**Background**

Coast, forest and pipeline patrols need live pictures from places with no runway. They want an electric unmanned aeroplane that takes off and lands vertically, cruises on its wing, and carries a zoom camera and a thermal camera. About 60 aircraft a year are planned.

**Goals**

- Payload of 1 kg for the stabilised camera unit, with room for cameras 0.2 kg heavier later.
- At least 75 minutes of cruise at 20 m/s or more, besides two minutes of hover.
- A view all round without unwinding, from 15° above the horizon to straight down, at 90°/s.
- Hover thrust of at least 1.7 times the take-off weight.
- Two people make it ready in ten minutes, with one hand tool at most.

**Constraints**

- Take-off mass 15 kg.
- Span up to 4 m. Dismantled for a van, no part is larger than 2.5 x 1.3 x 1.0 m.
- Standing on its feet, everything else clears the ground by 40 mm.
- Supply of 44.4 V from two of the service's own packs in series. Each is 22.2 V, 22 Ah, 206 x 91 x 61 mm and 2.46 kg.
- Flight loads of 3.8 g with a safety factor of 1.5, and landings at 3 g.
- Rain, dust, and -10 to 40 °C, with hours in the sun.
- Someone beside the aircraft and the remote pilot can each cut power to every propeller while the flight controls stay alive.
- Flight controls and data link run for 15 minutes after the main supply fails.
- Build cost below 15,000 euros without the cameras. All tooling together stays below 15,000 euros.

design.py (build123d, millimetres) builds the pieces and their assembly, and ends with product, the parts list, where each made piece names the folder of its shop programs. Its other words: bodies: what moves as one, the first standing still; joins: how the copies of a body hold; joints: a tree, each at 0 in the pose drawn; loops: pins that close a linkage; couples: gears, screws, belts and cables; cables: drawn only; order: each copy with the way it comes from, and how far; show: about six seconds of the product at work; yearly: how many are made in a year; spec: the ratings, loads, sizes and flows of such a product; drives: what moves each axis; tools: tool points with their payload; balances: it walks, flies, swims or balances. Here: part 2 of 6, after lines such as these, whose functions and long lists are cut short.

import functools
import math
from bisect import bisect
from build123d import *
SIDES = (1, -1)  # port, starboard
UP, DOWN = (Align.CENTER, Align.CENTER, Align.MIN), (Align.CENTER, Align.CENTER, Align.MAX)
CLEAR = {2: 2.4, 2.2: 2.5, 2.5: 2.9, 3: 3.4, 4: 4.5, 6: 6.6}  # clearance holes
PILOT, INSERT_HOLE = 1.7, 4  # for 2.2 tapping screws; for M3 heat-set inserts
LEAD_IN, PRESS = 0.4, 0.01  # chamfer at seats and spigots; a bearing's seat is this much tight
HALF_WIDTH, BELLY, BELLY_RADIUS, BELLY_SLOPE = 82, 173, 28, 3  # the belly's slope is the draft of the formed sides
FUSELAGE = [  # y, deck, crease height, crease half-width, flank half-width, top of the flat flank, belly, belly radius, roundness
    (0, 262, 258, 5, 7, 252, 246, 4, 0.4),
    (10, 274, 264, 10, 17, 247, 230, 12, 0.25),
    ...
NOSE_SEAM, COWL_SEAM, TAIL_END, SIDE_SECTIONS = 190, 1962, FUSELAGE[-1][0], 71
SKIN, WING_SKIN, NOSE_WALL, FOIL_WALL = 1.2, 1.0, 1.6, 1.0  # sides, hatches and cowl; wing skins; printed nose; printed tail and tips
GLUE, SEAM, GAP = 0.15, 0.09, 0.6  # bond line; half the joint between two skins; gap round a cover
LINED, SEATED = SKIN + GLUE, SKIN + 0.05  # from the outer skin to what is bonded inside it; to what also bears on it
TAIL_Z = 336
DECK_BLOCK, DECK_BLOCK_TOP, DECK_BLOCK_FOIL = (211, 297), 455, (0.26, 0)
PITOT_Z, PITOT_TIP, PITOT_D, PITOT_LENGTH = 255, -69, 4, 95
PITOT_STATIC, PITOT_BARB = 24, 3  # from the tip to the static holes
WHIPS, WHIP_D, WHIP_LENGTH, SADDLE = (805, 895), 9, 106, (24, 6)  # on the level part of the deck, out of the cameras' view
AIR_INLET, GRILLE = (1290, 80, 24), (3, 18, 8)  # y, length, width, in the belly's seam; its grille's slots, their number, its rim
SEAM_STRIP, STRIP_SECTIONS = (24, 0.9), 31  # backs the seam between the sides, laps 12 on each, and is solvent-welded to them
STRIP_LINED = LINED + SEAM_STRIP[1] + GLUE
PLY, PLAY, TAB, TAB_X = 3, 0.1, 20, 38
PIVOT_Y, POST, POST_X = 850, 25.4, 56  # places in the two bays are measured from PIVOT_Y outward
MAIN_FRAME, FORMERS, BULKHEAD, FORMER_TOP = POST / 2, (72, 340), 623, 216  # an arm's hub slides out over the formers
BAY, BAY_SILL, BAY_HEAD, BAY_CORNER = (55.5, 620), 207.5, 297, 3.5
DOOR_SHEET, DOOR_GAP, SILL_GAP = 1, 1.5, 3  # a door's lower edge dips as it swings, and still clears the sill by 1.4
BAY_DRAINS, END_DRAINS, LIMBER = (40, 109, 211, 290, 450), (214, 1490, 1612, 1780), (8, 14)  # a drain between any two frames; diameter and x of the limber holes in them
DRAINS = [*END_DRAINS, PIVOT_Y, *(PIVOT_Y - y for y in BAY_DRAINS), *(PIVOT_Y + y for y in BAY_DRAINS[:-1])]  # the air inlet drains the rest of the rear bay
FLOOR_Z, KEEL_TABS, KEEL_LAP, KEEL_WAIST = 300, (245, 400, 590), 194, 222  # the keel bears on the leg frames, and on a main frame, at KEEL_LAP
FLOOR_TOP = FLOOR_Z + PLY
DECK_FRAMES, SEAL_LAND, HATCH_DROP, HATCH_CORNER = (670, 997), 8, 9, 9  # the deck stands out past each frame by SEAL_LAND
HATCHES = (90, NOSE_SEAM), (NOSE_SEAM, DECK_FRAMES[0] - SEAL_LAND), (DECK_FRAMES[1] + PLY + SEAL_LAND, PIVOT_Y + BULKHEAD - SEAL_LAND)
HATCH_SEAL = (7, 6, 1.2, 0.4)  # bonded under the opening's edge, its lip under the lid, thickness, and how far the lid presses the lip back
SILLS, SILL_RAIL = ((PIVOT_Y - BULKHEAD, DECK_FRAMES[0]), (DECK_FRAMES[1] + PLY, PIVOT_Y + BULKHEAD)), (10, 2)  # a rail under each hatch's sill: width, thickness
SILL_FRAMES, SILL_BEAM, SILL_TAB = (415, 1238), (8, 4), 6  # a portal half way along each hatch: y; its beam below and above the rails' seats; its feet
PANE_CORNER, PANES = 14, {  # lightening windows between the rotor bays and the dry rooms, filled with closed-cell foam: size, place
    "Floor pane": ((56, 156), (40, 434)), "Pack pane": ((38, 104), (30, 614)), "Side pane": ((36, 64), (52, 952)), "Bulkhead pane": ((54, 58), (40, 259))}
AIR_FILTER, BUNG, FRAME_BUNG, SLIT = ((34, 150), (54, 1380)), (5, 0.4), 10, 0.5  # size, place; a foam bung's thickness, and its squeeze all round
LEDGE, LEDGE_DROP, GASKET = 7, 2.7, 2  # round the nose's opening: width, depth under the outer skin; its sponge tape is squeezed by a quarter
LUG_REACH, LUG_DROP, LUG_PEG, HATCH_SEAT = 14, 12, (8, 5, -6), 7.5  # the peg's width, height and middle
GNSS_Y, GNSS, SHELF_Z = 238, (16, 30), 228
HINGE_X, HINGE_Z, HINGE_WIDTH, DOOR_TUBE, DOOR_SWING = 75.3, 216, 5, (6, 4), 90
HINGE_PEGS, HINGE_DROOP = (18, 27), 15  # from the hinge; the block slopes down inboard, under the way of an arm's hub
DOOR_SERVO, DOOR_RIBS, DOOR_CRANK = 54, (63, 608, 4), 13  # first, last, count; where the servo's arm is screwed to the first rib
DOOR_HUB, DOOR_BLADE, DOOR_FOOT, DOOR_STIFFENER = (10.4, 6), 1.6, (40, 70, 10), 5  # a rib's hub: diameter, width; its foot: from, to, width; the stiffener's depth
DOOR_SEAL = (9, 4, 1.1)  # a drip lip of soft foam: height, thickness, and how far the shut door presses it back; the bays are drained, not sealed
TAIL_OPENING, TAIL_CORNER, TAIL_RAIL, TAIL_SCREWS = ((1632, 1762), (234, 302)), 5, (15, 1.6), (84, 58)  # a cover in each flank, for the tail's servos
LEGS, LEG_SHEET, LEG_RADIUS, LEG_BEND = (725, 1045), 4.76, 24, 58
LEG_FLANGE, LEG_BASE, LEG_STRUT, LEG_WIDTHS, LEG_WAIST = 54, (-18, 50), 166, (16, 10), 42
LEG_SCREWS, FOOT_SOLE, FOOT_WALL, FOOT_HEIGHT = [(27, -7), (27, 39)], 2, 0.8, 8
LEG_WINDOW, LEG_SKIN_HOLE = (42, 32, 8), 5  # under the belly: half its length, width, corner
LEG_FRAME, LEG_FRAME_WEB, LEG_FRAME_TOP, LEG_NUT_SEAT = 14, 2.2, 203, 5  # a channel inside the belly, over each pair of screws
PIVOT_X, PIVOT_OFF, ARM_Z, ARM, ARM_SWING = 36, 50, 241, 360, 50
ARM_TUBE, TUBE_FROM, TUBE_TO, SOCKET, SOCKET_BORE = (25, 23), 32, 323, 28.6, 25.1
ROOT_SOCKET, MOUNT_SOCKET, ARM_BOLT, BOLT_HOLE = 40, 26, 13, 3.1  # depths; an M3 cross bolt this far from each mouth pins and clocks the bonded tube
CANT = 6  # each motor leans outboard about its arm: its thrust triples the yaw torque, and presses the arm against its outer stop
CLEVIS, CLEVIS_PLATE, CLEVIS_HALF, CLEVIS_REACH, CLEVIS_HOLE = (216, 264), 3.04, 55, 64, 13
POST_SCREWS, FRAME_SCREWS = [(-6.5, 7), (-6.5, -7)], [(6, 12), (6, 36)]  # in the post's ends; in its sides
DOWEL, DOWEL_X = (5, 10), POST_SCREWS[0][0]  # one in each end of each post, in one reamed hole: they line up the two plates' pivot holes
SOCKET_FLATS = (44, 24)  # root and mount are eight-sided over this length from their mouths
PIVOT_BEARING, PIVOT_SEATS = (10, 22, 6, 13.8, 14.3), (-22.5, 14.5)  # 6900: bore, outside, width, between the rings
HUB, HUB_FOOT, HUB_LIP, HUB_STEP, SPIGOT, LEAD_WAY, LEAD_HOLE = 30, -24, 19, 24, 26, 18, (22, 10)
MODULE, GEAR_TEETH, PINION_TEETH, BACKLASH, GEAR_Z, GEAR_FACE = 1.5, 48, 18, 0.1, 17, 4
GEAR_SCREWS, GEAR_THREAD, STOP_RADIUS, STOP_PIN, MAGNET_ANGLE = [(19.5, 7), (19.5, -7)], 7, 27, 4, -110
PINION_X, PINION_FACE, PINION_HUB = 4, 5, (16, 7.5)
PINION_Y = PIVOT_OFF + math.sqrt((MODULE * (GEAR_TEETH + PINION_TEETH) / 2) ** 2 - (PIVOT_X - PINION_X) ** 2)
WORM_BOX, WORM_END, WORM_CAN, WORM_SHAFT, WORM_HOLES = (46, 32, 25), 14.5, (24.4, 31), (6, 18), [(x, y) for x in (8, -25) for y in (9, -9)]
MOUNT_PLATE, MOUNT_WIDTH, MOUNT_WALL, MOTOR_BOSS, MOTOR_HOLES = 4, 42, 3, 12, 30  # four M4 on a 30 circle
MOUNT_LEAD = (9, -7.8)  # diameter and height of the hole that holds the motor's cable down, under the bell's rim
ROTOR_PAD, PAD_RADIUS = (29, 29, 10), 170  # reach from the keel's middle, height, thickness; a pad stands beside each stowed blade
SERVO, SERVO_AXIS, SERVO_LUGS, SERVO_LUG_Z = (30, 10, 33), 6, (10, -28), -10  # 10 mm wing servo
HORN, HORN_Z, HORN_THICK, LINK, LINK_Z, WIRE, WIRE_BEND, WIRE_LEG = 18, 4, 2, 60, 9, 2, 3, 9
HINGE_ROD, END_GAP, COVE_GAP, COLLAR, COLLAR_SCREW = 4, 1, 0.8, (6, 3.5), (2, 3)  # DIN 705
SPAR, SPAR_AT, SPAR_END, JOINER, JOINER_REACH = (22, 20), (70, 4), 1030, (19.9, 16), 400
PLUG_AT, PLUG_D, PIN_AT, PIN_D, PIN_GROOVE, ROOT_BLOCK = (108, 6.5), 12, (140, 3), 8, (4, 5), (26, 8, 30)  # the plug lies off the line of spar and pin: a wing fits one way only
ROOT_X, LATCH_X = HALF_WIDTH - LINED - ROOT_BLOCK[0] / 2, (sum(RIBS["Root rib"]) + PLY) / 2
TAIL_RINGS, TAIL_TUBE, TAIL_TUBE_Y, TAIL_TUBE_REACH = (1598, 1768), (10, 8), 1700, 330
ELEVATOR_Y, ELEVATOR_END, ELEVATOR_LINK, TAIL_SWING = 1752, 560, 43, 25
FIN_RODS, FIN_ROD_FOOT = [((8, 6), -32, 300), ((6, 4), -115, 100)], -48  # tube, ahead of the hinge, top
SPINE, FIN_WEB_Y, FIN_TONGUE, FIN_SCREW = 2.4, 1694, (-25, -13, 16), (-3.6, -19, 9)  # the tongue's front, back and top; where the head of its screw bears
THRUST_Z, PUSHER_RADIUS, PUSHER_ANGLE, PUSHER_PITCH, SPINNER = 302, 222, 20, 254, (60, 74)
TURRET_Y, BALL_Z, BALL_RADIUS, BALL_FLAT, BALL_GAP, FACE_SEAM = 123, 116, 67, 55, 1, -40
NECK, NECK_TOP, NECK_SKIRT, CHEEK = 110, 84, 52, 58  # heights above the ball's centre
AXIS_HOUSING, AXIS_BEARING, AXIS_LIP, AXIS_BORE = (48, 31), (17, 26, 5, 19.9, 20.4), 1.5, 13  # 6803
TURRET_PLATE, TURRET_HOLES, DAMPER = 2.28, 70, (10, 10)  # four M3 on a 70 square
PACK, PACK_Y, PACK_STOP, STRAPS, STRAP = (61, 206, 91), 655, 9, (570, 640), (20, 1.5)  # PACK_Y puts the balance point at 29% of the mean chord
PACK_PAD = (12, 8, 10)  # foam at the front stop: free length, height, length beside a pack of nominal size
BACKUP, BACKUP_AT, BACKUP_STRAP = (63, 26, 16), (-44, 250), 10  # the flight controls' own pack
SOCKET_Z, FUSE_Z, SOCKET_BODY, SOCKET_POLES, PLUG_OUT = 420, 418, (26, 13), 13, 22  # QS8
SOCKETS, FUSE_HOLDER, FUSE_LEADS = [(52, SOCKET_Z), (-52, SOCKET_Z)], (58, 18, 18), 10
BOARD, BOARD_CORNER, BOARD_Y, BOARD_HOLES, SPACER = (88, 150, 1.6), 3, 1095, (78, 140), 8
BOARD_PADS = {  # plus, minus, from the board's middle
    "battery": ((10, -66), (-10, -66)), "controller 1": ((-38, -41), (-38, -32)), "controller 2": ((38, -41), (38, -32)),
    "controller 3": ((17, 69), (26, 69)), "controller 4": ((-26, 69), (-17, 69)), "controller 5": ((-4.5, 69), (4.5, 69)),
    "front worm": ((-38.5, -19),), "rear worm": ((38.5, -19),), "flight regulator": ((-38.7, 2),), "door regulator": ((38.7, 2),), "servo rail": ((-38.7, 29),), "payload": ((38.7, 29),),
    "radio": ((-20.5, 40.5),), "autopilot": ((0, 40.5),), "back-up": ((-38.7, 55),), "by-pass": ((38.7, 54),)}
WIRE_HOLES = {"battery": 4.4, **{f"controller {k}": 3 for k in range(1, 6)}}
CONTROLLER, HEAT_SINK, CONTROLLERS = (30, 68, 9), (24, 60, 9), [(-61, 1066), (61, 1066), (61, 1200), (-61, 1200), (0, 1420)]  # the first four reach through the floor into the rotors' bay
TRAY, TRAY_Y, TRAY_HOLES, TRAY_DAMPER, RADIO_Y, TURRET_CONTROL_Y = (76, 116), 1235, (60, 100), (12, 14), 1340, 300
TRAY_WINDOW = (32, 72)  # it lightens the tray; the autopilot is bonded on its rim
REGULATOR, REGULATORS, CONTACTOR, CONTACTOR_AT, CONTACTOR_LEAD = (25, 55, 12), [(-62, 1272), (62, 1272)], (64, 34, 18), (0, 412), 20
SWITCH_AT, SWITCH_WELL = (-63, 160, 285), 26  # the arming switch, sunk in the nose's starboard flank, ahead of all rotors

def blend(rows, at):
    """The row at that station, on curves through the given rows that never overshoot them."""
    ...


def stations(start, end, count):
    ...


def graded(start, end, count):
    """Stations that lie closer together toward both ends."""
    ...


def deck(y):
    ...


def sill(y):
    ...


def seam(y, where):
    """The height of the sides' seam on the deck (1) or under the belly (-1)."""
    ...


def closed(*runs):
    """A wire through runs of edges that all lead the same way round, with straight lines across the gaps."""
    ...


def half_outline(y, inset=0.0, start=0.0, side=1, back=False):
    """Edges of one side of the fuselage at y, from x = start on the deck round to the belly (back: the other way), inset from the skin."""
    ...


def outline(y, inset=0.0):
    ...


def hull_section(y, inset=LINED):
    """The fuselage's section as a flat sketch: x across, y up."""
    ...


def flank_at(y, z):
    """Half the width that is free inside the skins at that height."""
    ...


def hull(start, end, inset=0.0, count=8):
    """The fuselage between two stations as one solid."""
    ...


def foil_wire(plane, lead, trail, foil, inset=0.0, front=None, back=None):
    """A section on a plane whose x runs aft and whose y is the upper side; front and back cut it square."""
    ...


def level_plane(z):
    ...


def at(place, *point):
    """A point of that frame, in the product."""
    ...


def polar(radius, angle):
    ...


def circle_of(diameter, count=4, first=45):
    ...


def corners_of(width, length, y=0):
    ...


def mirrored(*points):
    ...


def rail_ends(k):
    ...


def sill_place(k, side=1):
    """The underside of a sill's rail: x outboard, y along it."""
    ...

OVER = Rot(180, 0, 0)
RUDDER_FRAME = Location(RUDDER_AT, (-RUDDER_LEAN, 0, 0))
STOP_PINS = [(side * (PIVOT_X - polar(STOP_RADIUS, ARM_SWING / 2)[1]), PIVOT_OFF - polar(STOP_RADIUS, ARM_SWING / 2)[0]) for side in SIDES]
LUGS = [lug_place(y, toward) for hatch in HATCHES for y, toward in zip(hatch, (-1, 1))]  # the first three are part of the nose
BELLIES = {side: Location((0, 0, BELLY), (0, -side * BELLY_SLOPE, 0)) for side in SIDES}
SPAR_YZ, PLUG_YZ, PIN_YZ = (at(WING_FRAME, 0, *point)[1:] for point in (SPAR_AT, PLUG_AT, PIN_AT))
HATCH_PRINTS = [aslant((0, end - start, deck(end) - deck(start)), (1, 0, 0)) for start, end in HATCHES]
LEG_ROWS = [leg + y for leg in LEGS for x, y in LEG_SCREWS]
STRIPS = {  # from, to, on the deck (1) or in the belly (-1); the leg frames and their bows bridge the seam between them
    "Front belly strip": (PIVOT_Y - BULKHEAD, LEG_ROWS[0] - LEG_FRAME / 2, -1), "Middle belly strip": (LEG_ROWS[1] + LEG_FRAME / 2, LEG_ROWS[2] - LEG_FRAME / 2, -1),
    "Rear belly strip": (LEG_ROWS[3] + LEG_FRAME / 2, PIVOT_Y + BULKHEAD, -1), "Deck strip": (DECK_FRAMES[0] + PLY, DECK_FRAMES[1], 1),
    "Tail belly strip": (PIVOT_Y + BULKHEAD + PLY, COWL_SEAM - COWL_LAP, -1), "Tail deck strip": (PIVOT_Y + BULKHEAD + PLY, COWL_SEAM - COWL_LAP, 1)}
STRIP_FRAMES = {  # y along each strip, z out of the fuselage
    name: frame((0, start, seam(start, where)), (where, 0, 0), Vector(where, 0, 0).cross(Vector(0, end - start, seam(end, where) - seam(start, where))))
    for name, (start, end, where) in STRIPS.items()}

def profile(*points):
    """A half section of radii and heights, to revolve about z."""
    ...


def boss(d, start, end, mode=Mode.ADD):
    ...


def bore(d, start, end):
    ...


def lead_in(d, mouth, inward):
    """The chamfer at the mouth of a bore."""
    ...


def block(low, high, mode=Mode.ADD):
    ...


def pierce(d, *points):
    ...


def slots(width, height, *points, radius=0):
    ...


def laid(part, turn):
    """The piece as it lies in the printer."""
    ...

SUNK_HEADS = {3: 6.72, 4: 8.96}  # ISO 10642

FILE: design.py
def make_case(width, length, high, fins=0, plugs=0):
    """A cased electronic unit that stands on z = 0, with cooling fins on top and sockets in its ends."""
    with BuildPart() as case:
        Box(width, length, high, align=UP)
        fillet(case.edges().filter_by(Axis.Z), min(3, width / 5))
        if fins:
            with Locations((0, 0, high)):
                with GridLocations(width / (fins + 1), 0, fins, 1):
                    Box(width / (2 * fins + 2), length, 8, mode=Mode.SUBTRACT)
        if plugs:
            with Locations((0, 0, high / 2)):
                with GridLocations(width / (plugs + 0.6), length, plugs, 2):
                    Box(width / (plugs + 2), 4, 4.5, mode=Mode.SUBTRACT)
    return case.part


def make_controller():
    """Its case stands on z = 0, and its heat sink hangs below."""
    width, length, high = HEAT_SINK
    with BuildPart() as controller:
        add(make_case(*CONTROLLER))
        Box(width, length, high, align=DOWN)
        with Locations((0, 0, -high)):
            with GridLocations(width / 6, 0, 5, 1):
                Box(2.6, length, high - 2, align=UP, mode=Mode.SUBTRACT)
    return controller.part


def make_pack(size):
    with BuildPart() as pack:
        Box(*size, align=UP)
        fillet(pack.edges(), 4)
    return pack.part


def make_strap(across, high, width):
    """Round a load of that section, and the floor under it."""
    with BuildPart() as strap:
        with BuildSketch(Plane.XZ):
            RectangleRounded(across + 2 * STRAP[1], high + PLY + 2 * STRAP[1], STRAP[1] + 0.1)
            Rectangle(across, high + PLY, mode=Mode.SUBTRACT)
        extrude(amount=width / 2, both=True)
    return strap.part


def make_power_socket():
    with BuildPart() as socket:
        with BuildSketch():
            RectangleRounded(*SOCKET_BODY, 2)
        extrude(amount=-14)
        with BuildSketch(Plane.XY.offset(-PLY)):
            RectangleRounded(SOCKET_BODY[0] + 8, SOCKET_BODY[1] + 4, 3)
        extrude(amount=-2)
        with BuildSketch():
            RectangleRounded(SOCKET_BODY[0] - 3, SOCKET_BODY[1] - 3, 1)
        extrude(amount=-11, mode=Mode.SUBTRACT)
    return socket.part


def make_power_plug():
    with BuildPart() as plug:
        with BuildSketch():
            RectangleRounded(SOCKET_BODY[0] - 3, SOCKET_BODY[1] - 3, 1)
        extrude(amount=-10)
        with BuildSketch():
            RectangleRounded(*SOCKET_BODY, 2)
        extrude(amount=PLUG_OUT)
    return plug.part


def make_fuse_holder():
    length, width, high = FUSE_HOLDER
    with BuildPart() as holder:
        with BuildSketch():
            RectangleRounded(length, width, 3)
        extrude(amount=high)
        chamfer(holder.faces().sort_by(Axis.Z)[-1].edges(), 2)  # its lid
    return holder.part


def make_wing_plug():
    with BuildPart() as plug:
        revolve(profile((0, -9), (3.2, -9), (4, -8.2), (4, 0), (PLUG_D / 2, 0), (PLUG_D / 2, PLY), (8, PLY), (8, PLY + 2), (5, PLY + 2), (5, 14), (0, 14)), Axis.Z)
        block((3.2, -3, -9), (5, 3, 0), Mode.SUBTRACT)  # its key
    return plug.part


def make_wing_socket():
    with BuildPart() as socket:
        Cylinder(PLUG_D / 2, 28, align=DOWN)
        with BuildSketch():
            Circle(4.05)
            slots(2, 6, (4.25, 0))
        extrude(amount=-9.5, mode=Mode.SUBTRACT)
        lead_in(8.6, (0, 0, 0), (0, 0, -1))
    return socket.part


# ---------------------------------------------------------------- fuselage
def hatch_opening(start, end, gap=0.0, past=30):
    """The side view of a hatch; two of them meet at the nose's seam, and run out past it."""
    lead, trail = start + gap - past * (start == NOSE_SEAM), end - gap + past * (end == NOSE_SEAM)
    with BuildSketch(Plane.YZ) as opening:
        with BuildLine():
            edge = ThreePointArc(*((y, sill(y) + gap) for y in (lead, (lead + trail) / 2, trail)))
            Polyline(edge @ 1, (trail, deck(PIVOT_Y) + 30), (lead, deck(PIVOT_Y) + 30), edge @ 0)
        make_face()
        fillet(opening.vertices().sort_by(Axis.Y)[:2], HATCH_CORNER - gap)
    return opening.sketch


def hatch_band(k, start, end, outer, inner, first, last, past=30):
    """A strip round an opening: from start to end inside its edge, between two depths under the outer skin, and between two stations."""
    with BuildPart(mode=Mode.PRIVATE) as band:
        add(hull(first, last, outer, 15))
        add(hull(first - 2, last + 2, inner, 15), mode=Mode.SUBTRACT)
        with BuildSketch(Plane.YZ):
            add(Plane.YZ.to_local_coords(hatch_opening(*HATCHES[k], start)))
            add(Plane.YZ.to_local_coords(hatch_opening(*HATCHES[k], end, past)), mode=Mode.SUBTRACT)
        extrude(amount=100, both=True, mode=Mode.INTERSECT)
    return band.part


def door_openings():
    with BuildSketch(Plane.YZ) as openings:
        with Locations(*((PIVOT_Y + end * sum(BAY) / 2, (BAY_SILL + BAY_HEAD) / 2) for end in SIDES)):
            RectangleRounded(BAY[1] - BAY[0], BAY_HEAD - BAY_SILL, BAY_CORNER)
    return openings.sketch


def tail_opening(inset=0.0):
    (fore, aft), (low, high) = TAIL_OPENING
    with BuildSketch(Plane.YZ) as opening:
        with Locations(((fore + aft) / 2, (low + high) / 2)):
            RectangleRounded(aft - fore - 2 * inset, high - low - 2 * inset, TAIL_CORNER)
    return opening.sketch


FLANK_HOLES = [  # y, z, diameter
    (*SPAR_YZ, SPAR[0] + 1), (*PLUG_YZ, PLUG_D + 1), (*PIN_YZ, PIN_D + 2), (TAIL_TUBE_Y, TAIL_Z, TAIL_TUBE[0] + 1), (ELEVATOR_Y, TAIL_Z, HINGE_ROD + 4)]
SEAM_NOTCHES = [  # y, z, length, width
    *((*at(RUDDER_FRAME, 0, y, -2)[1:], d + 4, d + 3) for d, y in [(HINGE_ROD + 2, 0), *((tube[0], y) for tube, y, top in FIN_RODS)]),
    (*at(RUDDER_FRAME, 0, FIN_SCREW[1], -2)[1:], FIN_TONGUE[1] - FIN_TONGUE[0] + 4, SPINE + 2),
    *((*at(RUDDER_FRAME, 0, x - LINK, -2)[1:], 8, 7) for x in SERVO_LUGS),  # with the fin off, a driver reaches the rudder's servo
    *((y, seam(y, 1), 9, 8) for y in WHIPS), *((y, seam(y, -1), 9, 8) for y in DRAINS), (AIR_INLET[0], BELLY, *AIR_INLET[1:])]
SERVICE_HOLES = [  # x, y, diameter: for each pivot screw's key and each stop pin's punch; with these and the pinion out, a swung arm slides over the former and out at its door
    (x, PIVOT_Y + end * y, d) for (x, y), d in (((PIVOT_X, PIVOT_OFF), 12), (STOP_PINS[0], 6)) for end in SIDES]


def make_side(side):
    sections = [closed(half_outline(y, 0, SEAM, side), half_outline(y, SKIN, SEAM, side, back=True)) for y in graded(NOSE_SEAM + SEAM, COWL_SEAM - SEAM, SIDE_SECTIONS)]
    with BuildPart() as shell:
        add(Solid.make_loft(sections))
        with BuildSketch(Plane.YZ):
            for y, z, d in FLANK_HOLES:
                with Locations((y, z)):
                    Circle(d / 2)
        extrude(amount=100, both=True, mode=Mode.SUBTRACT)
        extrude([*door_openings().faces(), tail_opening().face(), *(hatch_opening(*hatch).face() for hatch in HATCHES[1:])], amount=100, both=True, mode=Mode.SUBTRACT)
        with BuildPart(mode=Mode.SUBTRACT):
            for y, z, length, width in SEAM_NOTCHES:
                with Locations((0, y, z)):
                    Box(width, length, 14)
        with Locations(BELLIES[side]):  # the legs' screws
            with Locations(*((side * x, leg + y) for x, y in LEG_SCREWS for leg in LEGS)):
                Cylinder(LEG_SKIN_HOLE / 2, 10, mode=Mode.SUBTRACT)
        for x, y, d in SERVICE_HOLES:
            bore(d, (side * x, y, BELLY), (side * x, y, BELLY + 8))
    return shell.part


def strip_face(name, y, inset, half):
    """Three points across the seam, that deep inside the skin, in the strip's own frame."""
    lap, outermost = SEAM_STRIP[0] / 2, max if STRIPS[name][2] > 0 else min
    ridge, edge = (outermost(point.Z for point in outline(y, inset).intersect(Plane.YZ.offset(x))) for x in (0, lap))
    return [Plane(STRIP_FRAMES[name]).to_local_coords(Vector(x, y, ridge + (edge - ridge) * abs(x) / lap)) for x in (half, 0, -half)]


def strip_outline(name):
    """It has the seam's holes, and a grille over the air inlet."""
    (start, end, where), (inlet, long, wide), (slot, count, rim) = STRIPS[name], AIR_INLET, GRILLE

    def along(y):
        return strip_face(name, y, LINED, 1)[1].Y

    with BuildSketch() as plan:
        with Locations((0, (along(start) + along(end)) / 2)):
            Rectangle(SEAM_STRIP[0], along(end) - along(start) - 2 * GAP)
        if start < inlet < end:
            with Locations((0, along(inlet))):
                RectangleRounded(wide + 2 * rim, long + 2 * rim, rim - 2)
                with GridLocations(0, long / count, 1, count):
                    SlotOverall(wide, slot, mode=Mode.SUBTRACT)
            fillet([corner for corner in plan.vertices() if abs(abs(corner.X) - SEAM_STRIP[0] / 2) < 0.01 and abs(corner.Y - along(inlet)) < long], 1.5)
        for y, z, length, across in SEAM_NOTCHES[:-1]:
            if start < y < end and (z - THRUST_Z) * where > 0:
                slots(across, length, (0, along(y)), radius=min((across - 1) / 2, 3.5))
    return plan.sketch


def make_seam_strip(name):
    (start, end, where), half = STRIPS[name], AIR_INLET[2] / 2 + GRILLE[2] + 1
    sections = [Wire.make_polygon([*strip_face(name, y, LINED, half), *strip_face(name, y, LINED + SEAM_STRIP[1], half)[::-1]]) for y in graded(start - 2, end + 2, STRIP_SECTIONS)]
    with BuildPart() as strip:
        add(Solid.make_loft(sections))
        extrude(strip_outline(name), amount=40, both=True, mode=Mode.INTERSECT)
    return strip.part


def make_sill_rail(k):
    """It lies flat inside the flank, under the seal"""
    place, (width, thick), length = sill_place(k), SILL_RAIL, math.dist(*rail_ends(k))
    edge = [(min(flank_at(*at(place, 0, y, z)[1:]) for z in (0, thick)), y) for y in stations(0.4, length - 0.4, 9)]
    with BuildPart() as rail:
        with BuildSketch():
            with BuildLine():
                outer, inner = Spline(*edge), Spline(*((x - width, y) for x, y in edge))
                for t in (0, 1):
                    Line(outer @ t, inner @ t)
            make_face()
        extrude(amount=thick)
    return rail.part


def make_tail_cover():
    (fore, aft), (low, high) = TAIL_OPENING
    with BuildPart() as cover:
        with BuildSketch():
            RectangleRounded(aft - fore - GAP, high - low - 2 * GAP, TAIL_CORNER)
            pierce(CLEAR[2.2], *corners_of(*TAIL_SCREWS))
        extrude(amount=SKIN)
    return cover.part


LEDGE_ENDS = HATCHES[0][0] - 6, NOSE_SEAM + LEDGE


def make_nose():
    end, hatch, (well, *switch) = NOSE_SEAM - SEAM, HATCHES[0][0], SWITCH_AT
    with BuildPart() as nose:
        add(hull(0, end, 0, 24))
        with BuildPart(mode=Mode.SUBTRACT):  # hollow, with a shelf for the turret and a frame at the hatch
            add(hull(13, end - 3, NOSE_WALL, 23))
            block((-90, TURRET_Y - 44, SHELF_Z), (90, TURRET_Y + 44, SHELF_Z + 3), Mode.SUBTRACT)
            block((-90, hatch - 3, deck(hatch) - 22), (90, hatch, 400), Mode.SUBTRACT)
            bore(SWITCH_WELL + 2 * NOSE_WALL, (well + 3, *switch), (-90, *switch))
        bore(SWITCH_WELL, (well, *switch), (-90, *switch))
        bore(6.2, (well + 3, *switch), (well, *switch))
        extrude(hatch_opening(*HATCHES[0]), amount=100, both=True, mode=Mode.SUBTRACT)
        with BuildSketch(Plane.XZ.offset(1 - NOSE_SEAM)):  # a lip for the sides
            add(hull_section(NOSE_SEAM))
            slots(200, 100, (0, sill(NOSE_SEAM) + 38))
        extrude(amount=-13)
        extrude(Face(outline(NOSE_SEAM - 4, LINED + SKIN)), amount=17, dir=(0, 1, 0), mode=Mode.SUBTRACT)
        add(hatch_band(0, -4, -0.3, NOSE_WALL / 2, LEDGE_DROP + SKIN / 2, LEDGE_ENDS[0] - 1, end - 1))  # a ledge under the lids' edges
        add(hatch_band(0, -3, LEDGE, LEDGE_DROP, LEDGE_DROP + SKIN, *LEDGE_ENDS, past=0))
        with BuildSketch(Plane.XZ.offset(3 - end)):  # an arch under the joint of two hatches
            add(hull_section(end - 3, LEDGE_DROP + 0.2))
            slots(200, 300, (0, sill(NOSE_SEAM) - 170))
            slots(104, 70, (0, sill(NOSE_SEAM) - 22), radius=20)
        extrude(amount=-3)
        with Locations(*LUGS[:3]):
            block((-7, -7, -11), (7, LUG_REACH + 1, 0))
            bore(INSERT_HOLE, (0, 0, 0), (0, 0, -11))
        bore(NECK + 3, (0, TURRET_Y, BELLY - 10), (0, TURRET_Y, BALL_Z + NECK_TOP + 10))
        bore(AXIS_HOUSING[0] + 8, (0, TURRET_Y, SHELF_Z), (0, TURRET_Y, SHELF_Z + 3))
        for x, y in corners_of(TURRET_HOLES, TURRET_HOLES, TURRET_Y):
            bore(CLEAR[3], (x, y, SHELF_Z), (x, y, SHELF_Z + 3))
        boss(10, (0, 6, PITOT_Z), (0, 15, PITOT_Z))
        bore(7.1, (0, 0, PITOT_Z), (0, 16, PITOT_Z))
    return nose.part


def hatch_hull(k, inset=0.0):
    return hull(HATCHES[k][0] + GAP / 2, HATCHES[k][1] - GAP / 2, inset, 15)


def make_hatch(k):
    start, end = HATCHES[k]
    lugs = [lug.position for lug in LUGS[2 * k:2 * k + 2]]
    with BuildPart() as hatch:
        add(hatch_hull(k))
        extrude(hatch_opening(start, end, GAP), amount=100, both=True, mode=Mode.INTERSECT)
        with BuildPart(mode=Mode.SUBTRACT):
            add(hull(start - 2, end + 2, SKIN, 15))
            for lug in lugs:
                bore(11, lug, lug + Vector(0, 0, 30))
        for y in stations(start + 75, end - 75, 3) if k else ():  # ribs, which end above the seal
            with BuildSketch(Plane.XZ.offset(-y)):
                add(hull_section(y, SKIN / 2))
                slots(200, 300, (0, sill(y) + HATCH_DROP - 150))
                add(hull_section(y, 9), mode=Mode.SUBTRACT)
            extrude(amount=0.8, both=True)
        for lug in lugs:
            bore(CLEAR[3], lug, lug + Vector(0, 0, 30))
            bore(6.5, lug + Vector(0, 0, HATCH_SEAT), lug + Vector(0, 0, 30))
        if start < GNSS_Y < end:
            bore(7, (0, GNSS_Y, sill(GNSS_Y)), (0, GNSS_Y, DECK_BLOCK_TOP))
    return laid(hatch.part, HATCH_PRINTS[k])


def make_nose_gasket():
    """As it is before the lids press it"""
    with BuildPart() as gasket:
        add(hatch_band(0, 1.5, LEDGE - 0.5, LEDGE_DROP - GASKET, LEDGE_DROP, *LEDGE_ENDS, past=0))
    return gasket.part


def seal_ends(k):
    return max(HATCHES[k][0] - SEAL_LAND, LEDGE_ENDS[1]) + GLUE, HATCHES[k][1] + SEAL_LAND - GLUE


def make_hatch_seal(k):
    """The lid laps over its lip, so that rain runs off outside"""
    land, lip, thick, pressed = HATCH_SEAL
    first, last = seal_ends(k)
    with BuildPart() as seal:
        add(hatch_band(k, -land, lip, SEATED, SEATED + thick, first, last))
        add(hatch_band(k, lip / 2, lip - 0.5, SKIN - pressed, SKIN + thick / 2, first + 0.5, last))
    return seal.part


def make_hatch_lug():
    reach = LUG_REACH + SEAL_LAND
    with BuildPart() as lug:
        block((-7, -7, -11), (7, reach, 0))
        fillet(lug.edges().filter_by(Axis.Z).group_by(Axis.Y)[0], 5)
        with Locations((0, reach + PLY / 2, LUG_PEG[2])):
            Box(LUG_PEG[0], PLY, LUG_PEG[1])
        bore(INSERT_HOLE, (0, 0, 0), (0, 0, -11))
    return lug.part


def make_deck_block():
    lead, trail = DECK_BLOCK
    foot = deck(lead) - 8
    with BuildPart() as housing:
        add(Solid.make_loft([foil_wire(level_plane(z), lead + sweep, trail, DECK_BLOCK_FOIL) for z, sweep in ((foot, -2), (DECK_BLOCK_TOP, 4))]))
        add(Solid.make_loft([foil_wire(level_plane(z), lead + sweep, trail, DECK_BLOCK_FOIL, SKIN) for z, sweep in ((foot - 1, -2), (DECK_BLOCK_TOP - 1.5, 4))]), mode=Mode.SUBTRACT)
        add(hatch_hull(1, -GLUE), mode=Mode.SUBTRACT)
    return housing.part


PITOT_PROFILE = [(PITOT_D / 2 + 0.05, -10), (3.2, -10), (3.5, -9.7), (3.5, 0), (6, 0), (6, 1), (2.9, 14), (PITOT_D / 2 + 0.05, 14)]


def make_pitot_base():
    with BuildPart() as base:
        revolve(profile(*PITOT_PROFILE), Axis.Z)
    return base.part


def make_pitot():
    """The open tip leads to one barb, the four static holes to the other."""
    with BuildPart() as probe:
        Cylinder(PITOT_D / 2, PITOT_LENGTH, align=UP)
        Box(4 * PITOT_BARB, 5, 8, align=DOWN)
        bore(PITOT_D / 2, (0, 0, PITOT_LENGTH), (0, 0, PITOT_LENGTH - 16))
        for x, y in circle_of(PITOT_D):
            bore(0.6, (x / 2, y / 2, PITOT_LENGTH - PITOT_STATIC), (x, y, PITOT_LENGTH - PITOT_STATIC))
        for side in SIDES:
            boss(PITOT_BARB, (side * PITOT_BARB, 0, -8), (side * PITOT_BARB, 0, -14))
    return probe.part


def make_saddle():
    width, high = SADDLE
    rise = deck(WHIPS[0]) - max(point.Z for point in outline(WHIPS[0]).intersect(Plane.YZ.offset(width / 2)))  # the deck's fall to each side
    with BuildPart() as saddle:
        with BuildSketch(Plane.XZ):
            Polygon((0, STRIP_LINED), (width / 2, STRIP_LINED + rise), (width / 2, high), (-width / 2, high), (-width / 2, STRIP_LINED + rise), align=None)
        extrude(amount=width / 2, both=True)
        boss(7.8, (0, 0, 0), (0, 0, high))
        Hole(3.1)
    return saddle.part


# ---------------------------------------------------------------- plywood frames
def tab_slots(*points, upright=False):
    slots(*(PLY + 2 * PLAY, TAB + 2 * PLAY)[::1 if upright else -1], *points)


def lug_slot(lug):
    slots(LUG_PEG[0] + 2 * PLAY, LUG_PEG[1] + 2 * PLAY, (0, lug.position.Z + LUG_PEG[2]))


def hinge_holes():
    pierce(4.2, *mirrored(*((HINGE_X - x, HINGE_Z - z) for x, z in (polar(reach, HINGE_DROOP) for reach in HINGE_PEGS))))


def strip_notches(y, *places):
    """Where the seam's strips pass a frame at y: on the deck (1), in the belly (-1)."""
    with BuildSketch(mode=Mode.PRIVATE) as notches:
        with Locations(*((0, seam(y, where)) for where in places)):
            Rectangle(SEAM_STRIP[0] + 2 * GAP, 16)
        add(hull_section(y, STRIP_LINED), mode=Mode.SUBTRACT)
    return notches.sketch


def limber_holes():
    pierce(LIMBER[0], *mirrored((LIMBER[1], BELLY + 3)))


def windows(size, place):
    slots(*size, *mirrored(place), radius=PANE_CORNER)


BRACKET_SCREWS = [(HINGE_X, HINGE_Z + z) for z in (-SERVO_LUGS[0], -SERVO_LUGS[1])]

def make_main_frame():
    with BuildPart() as sheet:
        with BuildSketch():
            add(hull_section(PIVOT_Y))
            add(strip_notches(PIVOT_Y, 1, -1), mode=Mode.SUBTRACT)
            limber_holes()
            slots(2 * (CLEVIS_HALF + PLAY), CLEVIS[1] - CLEVIS[0] + 2 * (CLEVIS_PLATE + PLAY), (0, sum(CLEVIS) / 2))
            slots(PLY + 2 * PLAY, 2 * (KEEL_LAP - BELLY), (0, BELLY))
            slots(34, 16, *mirrored((28, 193)), radius=7)
            slots(56, 18, (0, 286), radius=8)  # the end switches' leads
            slots(108, 70, (0, 349), radius=14)
            slots(84, 42, (0, 419), radius=14)
            slots(40, ROOT_BLOCK[2] + 2 * PLAY, *mirrored((ROOT_X - ROOT_BLOCK[1] / 2 - PLAY + 20, SPAR_YZ[1])))
            tab_slots(*mirrored((TAB_X, FLOOR_Z + PLY / 2)))
            pierce(CLEAR[4], *mirrored(*((POST_X + x, CLEVIS[0] + z) for x, z in FRAME_SCREWS)))
            pierce(CLEAR[2.2], *mirrored(*BRACKET_SCREWS))
        extrude(amount=PLY)
    return sheet.part


FORMER_LAP, KEEL_FOOT, KEEL_STEP = 198, BELLY + STRIP_LINED + 0.1, (CLEVIS_REACH + 2, CLEVIS[0] - CLEVIS_PLATE - 4)


def make_former():
    with BuildPart() as sheet:
        with BuildSketch():
            add(hull_section(PIVOT_Y))
            add(strip_notches(PIVOT_Y, -1), mode=Mode.SUBTRACT)
            limber_holes()
            slots(200, 300, (0, FORMER_TOP + 150))
            slots(40, 40, *mirrored((HINGE_X - 11 + 20, HINGE_Z - 12 + 20)), radius=3)  # the door's lower edge swings in here
            slots(PLY + 2 * PLAY, 2 * (FORMER_TOP - FORMER_LAP), (0, FORMER_TOP))
            slots(34, 20, *mirrored((28, 195)), radius=8)
            hinge_holes()
        extrude(amount=PLY)
    return sheet.part


BULKHEAD_TABS = (200, 270)


def make_bulkhead(end):
    y = PIVOT_Y + end * (BULKHEAD + PLY)
    with BuildPart() as sheet:
        with BuildSketch():
            add(hull_section(y))
            slots(116, deck(y) - 342, (0, (deck(y) + 286) / 2), radius=20)
            pierce(DOOR_TUBE[0] + 0.5, *mirrored((HINGE_X, HINGE_Z)))
            slots(10, DOOR_TUBE[0] - 1, *mirrored((HINGE_X + 5, HINGE_Z)))
            tab_slots(*mirrored((TAB_X, FLOOR_Z + PLY / 2)))
            tab_slots(*((0, z) for z in BULKHEAD_TABS), upright=True)
            hinge_holes()
            windows(*PANES["Bulkhead pane"])
            if end > 0:
                lug_slot(LUGS[5])
            else:
                slots(20, 22, *mirrored((blend(FUSELAGE, y)[2] + 6, sill(y) - 4)), radius=2)  # the hatch's seal passes here
        extrude(amount=PLY)
    return sheet.part


ARCH = (HALF_WIDTH - LINED - 6, FLOOR_TOP + PACK_STOP + PACK[2] + 5)
WORM_WINDOW, PIVOT_WAY, LEAD_PASS = (44, 60, 170, 8), 20, (12, 2.5)  # in each floor: width, from, to, corner; over each pivot; for a lead and its plug, and the lead itself
WORM_LEAD, MOTOR_LEADS, SWITCH_LEADS = (-10, WORM_WINDOW[1] + 1.5), (20, 5), 3  # where they pass their bungs


def make_deck_frame(k):
    with BuildPart() as sheet:
        with BuildSketch():
            add(hull_section(DECK_FRAMES[k] + k * PLY))
            slots(200, 200, (0, FLOOR_TOP - 100))
            lug_slot(LUGS[k + 3])
            if k == 0:  # an arch: the packs slide aft under it
                slots(2 * ARCH[0], 2 * (ARCH[1] - FLOOR_TOP), (0, FLOOR_TOP), radius=12)
                slots(SOCKET_BODY[0] + 2 * PLAY, SOCKET_BODY[1] + 2 * PLAY, *SOCKETS, radius=2)
                pierce(8, *mirrored((FUSE_LEADS, FUSE_Z)))
            else:
                with Locations(*mirrored((TAB_X, FLOOR_TOP))):
                    Rectangle(TAB, 2 * PLY)
                slots(132, 76, (0, 354), radius=14)
                slots(WORM_WINDOW[0], 40, (0, FLOOR_TOP))
                pierce(22, *mirrored((54, 413)))
                pierce(8, (CONTACTOR_LEAD, CONTACTOR_AT[1]))
        extrude(amount=PLY)
    return sheet.part


def make_sill_frame(k):
    """A portal on the floor: its beam holds the two sills' rails apart."""
    y, (below, above) = SILL_FRAMES[k], SILL_BEAM
    seat = min(blend(rail_ends(k), y + side)[0] for side in (0, PLY))
    inside = flank_at(y + PLY, seat) - SILL_RAIL[0] - PLAY
    with BuildPart() as sheet:
        with BuildSketch():
            add(hull_section(y))
            slots(200, 200, (0, FLOOR_Z - 100), (0, seat + above + 100))
            slots(20, 20, *mirrored((inside + 10, seat + 10)))
            slots(2 * inside, 2 * (seat - below - FLOOR_Z), (0, FLOOR_Z), radius=16)
            slots(2 * (HALF_WIDTH - LINED - SILL_TAB), 2 * PLY, (0, FLOOR_Z))
        extrude(amount=PLY)
    return sheet.part


SERVO_WAY = (66, 32)
PACK_STOPS = [PACK_Y - PACK[1] / 2 - PACK_PAD[2] - PLY, PACK_Y + PACK[1] / 2 + PLAY]


def make_floor(end):
    wide, front, back = HALF_WIDTH - LINED, PIVOT_Y + end * MAIN_FRAME + end * PLY, PIVOT_Y + end * BULKHEAD
    with BuildPart() as sheet:
        with BuildSketch():
            with Locations((0, (front + back) / 2)):
                Rectangle(2 * wide, abs(back - front))
            slots(2, 80, *mirrored((wide, back)))
            with Locations(*mirrored((TAB_X, front), (TAB_X, back))):
                Rectangle(TAB, 2 * PLY)
            tab_slots(*((0, PIVOT_Y + end * y) for y in KEEL_TABS), upright=True)
            slots(2 * (SILL_TAB + PLAY), PLY + 2 * PLAY, *mirrored((wide, SILL_FRAMES[end > 0] + PLY / 2)))
            pierce(LEAD_PASS[0], *mirrored((SERVO_WAY[0], PIVOT_Y + end * SERVO_WAY[1])))
            pierce(PIVOT_WAY, *mirrored((PIVOT_X, PIVOT_Y + end * PIVOT_OFF)))  # the pivot pins and the worm motor lift out
            slots(WORM_WINDOW[0], WORM_WINDOW[2] - WORM_WINDOW[1], (0, PIVOT_Y + end * sum(WORM_WINDOW[1:3]) / 2), radius=WORM_WINDOW[3])
            if end < 0:
                slots(STRAP[1] + 1, STRAP[0] + 1, *mirrored(*((PACK[0] + STRAP[1] / 2, y) for y in STRAPS)))
                slots(BACKUP_STRAP + 1, STRAP[1] + 1, *((BACKUP_AT[0], BACKUP_AT[1] + side * (BACKUP[1] + STRAP[1]) / 2) for side in SIDES))
                tab_slots(*mirrored(*((TAB_X, y + PLY / 2) for y in PACK_STOPS)))
                windows(*PANES["Floor pane"])
                windows(*PANES["Pack pane"])
            else:
                pierce(CLEAR[3], *corners_of(*BOARD_HOLES, BOARD_Y), *corners_of(*TRAY_HOLES, TRAY_Y))
                tab_slots(*mirrored((TAB_X, DECK_FRAMES[1] + PLY / 2)))
                slots(HEAT_SINK[0] + 4 * PLAY, HEAT_SINK[1] + 4 * PLAY, *CONTROLLERS[:4])
                windows(*PANES["Side pane"])
                windows(*AIR_FILTER)  # the cooling air rises here
        extrude(amount=PLY)
    return sheet.part


def make_pane(name):
    with BuildPart() as pane:
        with BuildSketch():
            RectangleRounded(*(size - 2 * GLUE for size in PANES[name][0]), PANE_CORNER - GLUE)
        extrude(amount=PLY)
    return pane.part


def make_air_filter():
    """Open-cell foam. Like the bungs, it is pushed into its opening, and pulls out by hand."""
    thick, squeeze = BUNG
    with BuildPart() as mat:
        with BuildSketch():
            RectangleRounded(*(size + 2 * squeeze for size in AIR_FILTER[0]), PANE_CORNER + squeeze)
        extrude(amount=thick)
    return mat.part


def make_worm_bung():
    (width, start, end, corner), (thick, squeeze) = WORM_WINDOW, BUNG
    with BuildPart() as bung:
        with BuildSketch():
            with Locations((0, (start + end) / 2)):
                RectangleRounded(width + 2 * squeeze, end - start + 2 * squeeze, corner + squeeze)
            with Locations((WORM_LEAD[0], WORM_LEAD[1] - 2)):
                SlotCenterToCenter(4, 3, rotation=90, mode=Mode.SUBTRACT)
        extrude(amount=thick)
    return bung.part


def make_round_bung(hole, lead=0):
    """One with a lead's hole is slit, so that the lead goes in with its plug on."""
    thick, squeeze = BUNG
    with BuildPart() as bung:
        with BuildSketch():
            Circle(hole / 2 + squeeze)
            if lead:
                pierce(lead, (0, 0))
                slots(SLIT, hole, (0, hole / 2))
        extrude(amount=thick)
    return bung.part


def make_frame_bung():
    """It closes the floor between the main frames, and is slit for the leads of the lift motors and end switches."""
    with BuildPart() as bung:
        with BuildSketch():
            Rectangle(2 * (HALF_WIDTH - SKIN + BUNG[1]), 2 * (MAIN_FRAME - GLUE))
            for (x, y), d in ((MOTOR_LEADS, 6), ((SWITCH_LEADS, SWITCH_LEADS), 2)):
                pierce(d, *corners_of(2 * x, 2 * y))
                slots(SLIT, MAIN_FRAME, *corners_of(2 * x, 2 * y + MAIN_FRAME))
        extrude(amount=FRAME_BUNG)
    return bung.part


def make_keel():
    with BuildPart() as sheet:
        with BuildSketch():
            Polygon((MAIN_FRAME, KEEL_FOOT), (500, KEEL_FOOT), (BULKHEAD, KEEL_FOOT + 2), (BULKHEAD, FLOOR_Z), (190, FLOOR_Z), (165, KEEL_WAIST + 20), (125, KEEL_WAIST),
                    (KEEL_STEP[0], KEEL_WAIST), KEEL_STEP, (MAIN_FRAME + PLY, KEEL_STEP[1]), (MAIN_FRAME + PLY, KEEL_LAP), (MAIN_FRAME, KEEL_LAP), align=None)
            with Locations(*((y, FLOOR_Z) for y in KEEL_TABS)):
                Rectangle(TAB, 2 * PLY)
            with Locations(*((BULKHEAD, z) for z in BULKHEAD_TABS)):
                Rectangle(2 * PLY, TAB)
            slots(PLY + 2 * PLAY, 2 * (FORMER_LAP - BELLY), *((y + PLY / 2, BELLY) for y in FORMERS))
            slots(STRAP[0] + 4, 6, *((PIVOT_Y - y, FLOOR_Z) for y in STRAPS))
            slots(LEG_FRAME + 2 * PLAY, 2 * (KEEL_LAP - BELLY), *((abs(y - PIVOT_Y), BELLY) for y in LEG_ROWS))  # either bay's leg frames
            slots(92, 60, (541, BELLY), radius=6)
            pierce(10, *((y, KEEL_FOOT) for y in BAY_DRAINS))
            pierce(36, (216, 250))
            slots(72, 88, (290, 240), radius=26)
            slots(116, 88, (416, 240), radius=26)
            slots(116, 68, (548, 251), radius=26)
        extrude(amount=PLY)
    return sheet.part


def make_pack_stop():
    with BuildPart() as sheet:
        with BuildSketch() as flat:
            Rectangle(2 * PACK[0], PACK_STOP, align=(Align.CENTER, Align.MIN))
            fillet(flat.vertices().group_by(Axis.Y)[-1], 4)
            with Locations(*mirrored((TAB_X, 0))):
                Rectangle(TAB, 2 * PLY)
        extrude(amount=PLY)
    return sheet.part


def make_pack_pad():
    with BuildPart() as pad:
        Box(2 * PACK[0] - 8, *PACK_PAD[:2], align=(Align.CENTER, Align.MIN, Align.MIN))
    return pad.part


def make_tray():
    with BuildPart() as sheet:
        with BuildSketch():
            RectangleRounded(*TRAY, 8)
            pierce(CLEAR[3], *corners_of(*TRAY_HOLES))
            slots(8, 70, *mirrored((29, 0)), radius=3.5)
            slots(*TRAY_WINDOW, (0, 0), radius=3.5)
        extrude(amount=PLY)
    return sheet.part


def make_power_board():
    with BuildPart() as board:
        with BuildSketch():
            RectangleRounded(*BOARD[:2], BOARD_CORNER)
            pierce(3.2, *corners_of(*BOARD_HOLES))
            for name, d in WIRE_HOLES.items():
                pierce(d, *BOARD_PADS[name])
        extrude(amount=BOARD[2])
    return board.part


# ---------------------------------------------------------------- legs
LEG_KNEE = 90 + BELLY_SLOPE - LEG_BEND


def leg_frames():
    """Along the port leg's upper face: the end of the flange, the start and end of the strut, the start of the foot."""
    def bent(angle):
        return Pos(0, 0, -LEG_RADIUS - LEG_SHEET) * Rot(0, angle, 0) * Pos(0, 0, LEG_RADIUS + LEG_SHEET)

    flange = Pos(LEG_FLANGE, 0, 0)
    knee = flange * bent(LEG_BEND) * Pos(LEG_STRUT, 0, 0)
    return flange, flange * bent(LEG_BEND), knee, knee * bent(LEG_KNEE)


FOOT_X, FOOT_TOP = at(BELLIES[1] * leg_frames()[3], 0, 0, -LEG_SHEET / 2)[::2]
STRUT_OUTLINE = [(0, LEG_BASE[0]), (6, LEG_BASE[0]), (LEG_WAIST, -LEG_WIDTHS[0] / 2), (LEG_STRUT, -LEG_WIDTHS[1] / 2),
                 (LEG_STRUT, LEG_WIDTHS[1] / 2), (LEG_WAIST, LEG_WIDTHS[0] / 2), (6, LEG_BASE[1]), (0, LEG_BASE[1])]


LEG_CREASE = LEG_RADIUS * math.tan(math.radians(BELLY_SLOPE))  # where the bend under the belly's vee ends


def make_leg():
    flange, strut, knee, foot = leg_frames()
    toe, middle, (reach, wide, corner) = (-LEG_WIDTHS[1] / 2, LEG_WIDTHS[1] / 2), sum(LEG_BASE) / 2, LEG_WINDOW
    with BuildPart() as half:
        block((LEG_CREASE, LEG_BASE[0], -LEG_SHEET), (LEG_FLANGE, LEG_BASE[1], 0))
        for place, (fore, aft), rise, angle in ((Pos(LEG_CREASE, 0, 0), LEG_BASE, LEG_RADIUS, BELLY_SLOPE), (flange, LEG_BASE, -LEG_RADIUS - LEG_SHEET, LEG_BEND),
                                                (knee, toe, -LEG_RADIUS - LEG_SHEET, LEG_KNEE)):
            with BuildSketch(Plane(place * Location(Plane.YZ))):
                with Locations(((fore + aft) / 2, -LEG_SHEET / 2)):
                    Rectangle(aft - fore, LEG_SHEET)
            revolve(axis=Axis((place * Pos(0, 0, rise)).position, (0, 1, 0)), revolution_arc=angle)
        with BuildSketch(Plane(strut)):
            Polygon(*STRUT_OUTLINE, align=None)
        extrude(amount=-LEG_SHEET)
        with Locations(foot):
            block((0, toe[0], -LEG_SHEET), (FOOT_TOP - FOOT_SOLE, toe[1], 0))
        with BuildSketch():
            with Locations((0, middle)):
                RectangleRounded(2 * reach, wide, corner)
        extrude(amount=2 * LEG_SHEET, both=True, mode=Mode.SUBTRACT)
        for x, y in LEG_SCREWS:
            bore(CLEAR[4], (x, y, 0), (x, y, -LEG_SHEET))
    with BuildPart() as bow:
        add(half.part, rotation=(0, -BELLY_SLOPE, 0))
        mirror(about=Plane.YZ)
    return bow.part


def make_leg_frame():
    """About y = 0, where its two screws stand."""
    x = LEG_SCREWS[0][0]
    with BuildPart() as rib:
        with BuildSketch(Plane.XZ):
            add(hull_section(PIVOT_Y, SEATED))
            slots(200, 300, (0, LEG_FRAME_TOP + 150))
        extrude(amount=LEG_FRAME / 2, both=True)
        with BuildSketch(Plane.XZ.offset(LEG_FRAME_WEB - LEG_FRAME / 2)):
            add(hull_section(PIVOT_Y, SKIN + NOSE_WALL))
            slots(8, 2 * (KEEL_LAP - BELLY), (0, BELLY))
        extrude(amount=LEG_FRAME - 2 * LEG_FRAME_WEB, mode=Mode.SUBTRACT)
        block((-HALF_WIDTH, -LEG_FRAME, KEEL_LAP), (HALF_WIDTH, LEG_FRAME / 2 - LEG_FRAME_WEB, LEG_FRAME_TOP), Mode.SUBTRACT)  # the front wall is the lower
        block((-PLY / 2 - PLAY, -LEG_FRAME, KEEL_LAP), (PLY / 2 + PLAY, LEG_FRAME, LEG_FRAME_TOP), Mode.SUBTRACT)
        for side in SIDES:
            with Locations(BELLIES[side] * Pos(side * x, 0, 0)):
                block((-6, -5.5, LINED), (6, LEG_FRAME / 2 - 1, LEG_NUT_SEAT + 3))
                bore(CLEAR[4], (0, 0, 0), (0, 0, LEG_NUT_SEAT))
            with BuildSketch(Plane(BELLIES[side] * Pos(side * x, 0, LEG_NUT_SEAT))):
                RegularPolygon(3.6, 6, major_radius=False)  # keeps the nut from turning
            extrude(amount=4, mode=Mode.SUBTRACT)
            bore(5, (side * 9, -LEG_FRAME, BELLY + 6), (side * 9, LEG_FRAME, BELLY + 6))  # limber holes
    return rib.part


# ---------------------------------------------------------------- doors
DOOR_FACE, DOOR_EDGES = HALF_WIDTH - DOOR_SHEET - HINGE_X, (BAY_SILL + SILL_GAP, BAY_HEAD - DOOR_GAP)  # from the hinge to the panel; its lower and upper edge


def make_door():
    with BuildPart() as panel:
        with BuildSketch():
            RectangleRounded(BAY[1] - BAY[0] - 2 * DOOR_GAP, DOOR_EDGES[1] - DOOR_EDGES[0], BAY_CORNER)
        extrude(amount=DOOR_SHEET)
    return panel.part


def make_door_stiffener():
    """Of the door's own sheet, cemented on edge along its top."""
    with BuildPart() as strip:
        Box(DOOR_RIBS[1] - DOOR_RIBS[0] + DOOR_FOOT[2], DOOR_STIFFENER, DOOR_SHEET, align=UP)
    return strip.part


def make_door_rib():
    """Only its foot is bonded to the door. The thin blade under the foot is stiff about the hinge, and bends along it as the door grows with heat: 2 N for 30 K."""
    (d, wide), (start, end, foot) = DOOR_HUB, DOOR_FOOT
    with BuildPart() as rib:
        with BuildSketch():
            Polygon((-3, 0), (d / 2 - 0.2, 0), (d / 2 - 0.2, start), (DOOR_FACE, start), (DOOR_FACE, end), (DOOR_FACE - 3, end), (-3, HORN), align=None)
        extrude(amount=DOOR_BLADE / 2, both=True)
        with BuildSketch():
            Circle(d / 2)
            with Locations((0, DOOR_CRANK / 2)):
                SlotCenterToCenter(DOOR_CRANK, 7, rotation=90)
        extrude(amount=wide / 2, both=True)
        block((DOOR_FACE - 1, start, -foot / 2), (DOOR_FACE, end, foot / 2))
        bore(DOOR_TUBE[0] + 0.1, (0, 0, -wide), (0, 0, wide))
        bore(CLEAR[2], (0, DOOR_CRANK, -wide), (0, DOOR_CRANK, wide))
    return rib.part


def make_door_hinge():
    near, far = HINGE_PEGS
    with BuildPart() as hinge:
        with BuildSketch():
            Circle(5)
            Rectangle(near, 6, align=(Align.MAX, Align.CENTER))
            with Locations((-(near + far) / 2, 0)):
                SlotCenterToCenter(far - near, 8)
            pierce(DOOR_TUBE[0] + 0.3, (0, 0))
        extrude(amount=-HINGE_WIDTH)
        for reach in HINGE_PEGS:
            boss(4, (-reach, 0, 0), (-reach, 0, PLY))
    return hinge.part


def servo_seat(foot):
    """Two posts under a servo's lugs, with the pilot holes of its screws."""
    for x, out in zip(SERVO_LUGS, SIDES):
        block((x - 3.7 * out, -4, foot), (x + 3.5 * out, 4, SERVO_LUG_Z))
        bore(PILOT, (x, 0, SERVO_LUG_Z), (x, 0, SERVO_LUG_Z - 6))


BRACKET_FOOT = MAIN_FRAME + PLY - DOOR_SERVO


def make_servo_bracket():
    with BuildPart() as bracket:
        block((SERVO_LUGS[1], -4, BRACKET_FOOT), (SERVO_LUGS[0], 4, -SERVO[2] - 0.3))
        servo_seat(BRACKET_FOOT)
        for x, z in BRACKET_SCREWS:
            bore(PILOT, (HINGE_Z - z, 0, BRACKET_FOOT), (HINGE_Z - z, 0, BRACKET_FOOT + 8))
    return bracket.part


def make_door_seal():
    with BuildPart() as seal:
        Box(BAY[1] - BAY[0] - 40, DOOR_SEAL[0], DOOR_SEAL[1], align=UP)
    return seal.part


# ---------------------------------------------------------------- lift arms
WORM_SCREWS, STOP_HOLE = [(PINION_X + y, PINION_Y - x) for x, y in WORM_HOLES], STOP_PIN - 0.03
DOWELS, DOWEL_HOLE, DOWEL_SEAT = mirrored((POST_X + DOWEL_X, 0)), DOWEL[0] + 0.02, DOWEL[0] - 0.02  # in the plates; in the posts


def make_clevis(upper):
    with BuildPart() as plate:
        with BuildSketch() as flat:
            RectangleRounded(2 * CLEVIS_HALF, 2 * CLEVIS_REACH, 14)
            if upper:
                with PolarLocations(0, 2):
                    with Locations((PINION_X, PINION_Y)):
                        RectangleRounded(WORM_BOX[1], 66, 6)
            pierce(CLEVIS_HOLE, *corners_of(2 * PIVOT_X, 2 * PIVOT_OFF))
            pierce(CLEAR[4], *mirrored(*((POST_X + x, y) for x, y in POST_SCREWS)))
            pierce(DOWEL_HOLE, *DOWELS)
            if upper:
                slots(76, 34, (0, 0), radius=12)
                with PolarLocations(0, 2):
                    pierce(STOP_HOLE, *STOP_PINS)
                    pierce(11, (PINION_X, PINION_Y))
                    pierce(CLEAR[3], *WORM_SCREWS)
            else:
                slots(78, 66, (0, 0), radius=20)
        extrude(amount=CLEVIS_PLATE)
        if upper:
            with PolarLocations(0, 2):
                with Locations(*(Pos(x, y) * OVER for x, y in WORM_SCREWS)):
                    CounterSinkHole(CLEAR[3] / 2, SUNK_HEADS[3] / 2, CLEVIS_PLATE, 90)
    return plate.part


POST_HIGH, POST_THREAD, POST_WINDOW, POST_BORE = CLEVIS[1] - CLEVIS[0], 10, 16, (9, 4)  # the bore lightens it: diameter, x


def make_post():
    with BuildPart() as post:
        Box(POST, POST, POST_HIGH, align=UP)
        for x, y in POST_SCREWS:
            bore(4, (x, y, 0), (x, y, POST_THREAD))
            bore(4, (x, y, POST_HIGH), (x, y, POST_HIGH - POST_THREAD))
        for x, z in FRAME_SCREWS:
            bore(4, (x, -POST, z), (x, POST, z))
        bore(POST_WINDOW, (-POST, 0, POST_HIGH / 2), (POST, 0, POST_HIGH / 2))
        bore(DOWEL_SEAT, (DOWEL_X, 0, 0), (DOWEL_X, 0, POST_HIGH))
        bore(POST_BORE[0], (POST_BORE[1], 0, 0), (POST_BORE[1], 0, POST_HIGH))
    return post.part


ROOT_END, SPIGOT_TOP, LEAD_END, PIVOT_BORE = TUBE_FROM + ROOT_SOCKET, PIVOT_SEATS[1] + PIVOT_BEARING[2], 15, PIVOT_BEARING[1] - PRESS


def socket_flats(mouth, length):
    """Takes the corners off a square socket, from its mouth along x."""
    with BuildSketch(Plane.YZ.offset(mouth)) as corners:
        Rectangle(SOCKET + 2, SOCKET + 2)
        RegularPolygon(SOCKET / 2, 8, major_radius=False, rotation=22.5, mode=Mode.SUBTRACT)
    extrude(corners.sketch, amount=length, mode=Mode.SUBTRACT)


def make_arm_root():
    with BuildPart() as root:
        boss(HUB, (0, 0, HUB_FOOT), (0, 0, GEAR_Z))
        block((0, -SOCKET / 2, -SOCKET / 2), (HUB_STEP, SOCKET / 2, GEAR_Z))
        block((0, -SOCKET / 2, -SOCKET / 2), (ROOT_END, SOCKET / 2, SOCKET / 2))
        socket_flats(ROOT_END, -SOCKET_FLATS[0])
        boss(SPIGOT, (0, 0, GEAR_Z), (0, 0, SPIGOT_TOP))
        chamfer(root.faces().sort_by(Axis.Z)[-1].edges(), LEAD_IN)
        bore(PIVOT_BORE, (0, 0, PIVOT_SEATS[0]), (0, 0, SPIGOT_TOP))
        Hole(HUB_LIP / 2)
        bore(SOCKET_BORE, (ROOT_END, 0, 0), (TUBE_FROM, 0, 0))
        lead_in(PIVOT_BORE, (0, 0, SPIGOT_TOP), (0, 0, -1))
        lead_in(SOCKET_BORE, (ROOT_END, 0, 0), (-1, 0, 0))
        bore(LEAD_WAY, (TUBE_FROM, 0, 0), (LEAD_END, 0, 0))
        bore(LEAD_HOLE[1], (LEAD_HOLE[0], -HUB, 0), (LEAD_HOLE[0], HUB, 0))
        bore(BOLT_HOLE, (ROOT_END - ARM_BOLT, -SOCKET, 0), (ROOT_END - ARM_BOLT, SOCKET, 0))
        for x, y in GEAR_SCREWS:
            bore(3, (x, y, GEAR_Z), (x, y, GEAR_Z - GEAR_THREAD))
    return root.part


MOUNT_MOUTH, MOUNT_FLOOR = TUBE_TO - MOUNT_SOCKET - ARM, TUBE_TO - ARM
MOUNT_GROOVE = -MOUNT_WIDTH / 2  # the cable's hole runs on in the plate, to the motor's base


def make_arm_tube(side):
    """It is drilled through both sockets, in the jig that sets the motor's lean."""
    with BuildPart() as tube:
        boss(ARM_TUBE[0], (TUBE_FROM, 0, 0), (TUBE_TO, 0, 0))
        bore(ARM_TUBE[1], (TUBE_FROM, 0, 0), (TUBE_TO, 0, 0))
        for x, lean in ((ROOT_END - ARM_BOLT, 0), (ARM + MOUNT_MOUTH + ARM_BOLT, side * CANT)):
            bore(BOLT_HOLE, (x, *polar(SOCKET, lean)), (x, *polar(-SOCKET, lean)))
    return tube.part


def mount_plate():
    with BuildSketch(mode=Mode.PRIVATE) as plate:
        RectangleRounded(MOUNT_WIDTH, MOUNT_WIDTH, 10)
        with Locations((MOUNT_FLOOR / 2, 0)):
            Rectangle(-MOUNT_FLOOR, SOCKET)
        fillet(plate.vertices().group_by(Axis.X)[1], 9)
    return plate.sketch


def make_motor_mount():
    """About the rotor's axis, at the height of the arm's middle."""
    with BuildPart() as mount:
        block((MOUNT_MOUTH, -SOCKET / 2, -SOCKET / 2), (MOUNT_FLOOR + MOUNT_WALL, SOCKET / 2, SOCKET / 2))
        with BuildSketch(Plane.XY.offset(-SOCKET / 2)):
            add(mount_plate())
            pierce(MOTOR_BOSS, (0, 0))
        extrude(amount=MOUNT_PLATE)
        socket_flats(MOUNT_MOUTH, SOCKET_FLATS[1])
        bore(SOCKET_BORE, (MOUNT_MOUTH, 0, 0), (MOUNT_FLOOR, 0, 0))
        lead_in(SOCKET_BORE, (MOUNT_MOUTH, 0, 0), (1, 0, 0))
        bore(MOUNT_LEAD[0], (MOUNT_FLOOR, 0, MOUNT_LEAD[1]), (MOUNT_GROOVE, 0, MOUNT_LEAD[1]))
        bore(BOLT_HOLE, (MOUNT_MOUTH + ARM_BOLT, -SOCKET, 0), (MOUNT_MOUTH + ARM_BOLT, SOCKET, 0))
        with Locations(*(Pos(x, y, -SOCKET / 2) * OVER for x, y in circle_of(MOTOR_HOLES))):
            CounterSinkHole(CLEAR[4] / 2, SUNK_HEADS[4] / 2, MOUNT_PLATE, 90)
    return mount.part


def make_rotor_pad():
    """In the corner of keel and floor. A blade that comes in askew meets it, and is turned into line."""
    reach, high, thick = ROTOR_PAD
    keel = PLY / 2 + PLAY
    with BuildPart() as pad:
        with BuildSketch():
            Polygon((keel, 0), (keel, -high / 2), (reach - 10, -high), (reach, -high), (reach, 0), align=None)
        extrude(amount=thick)
    return pad.part
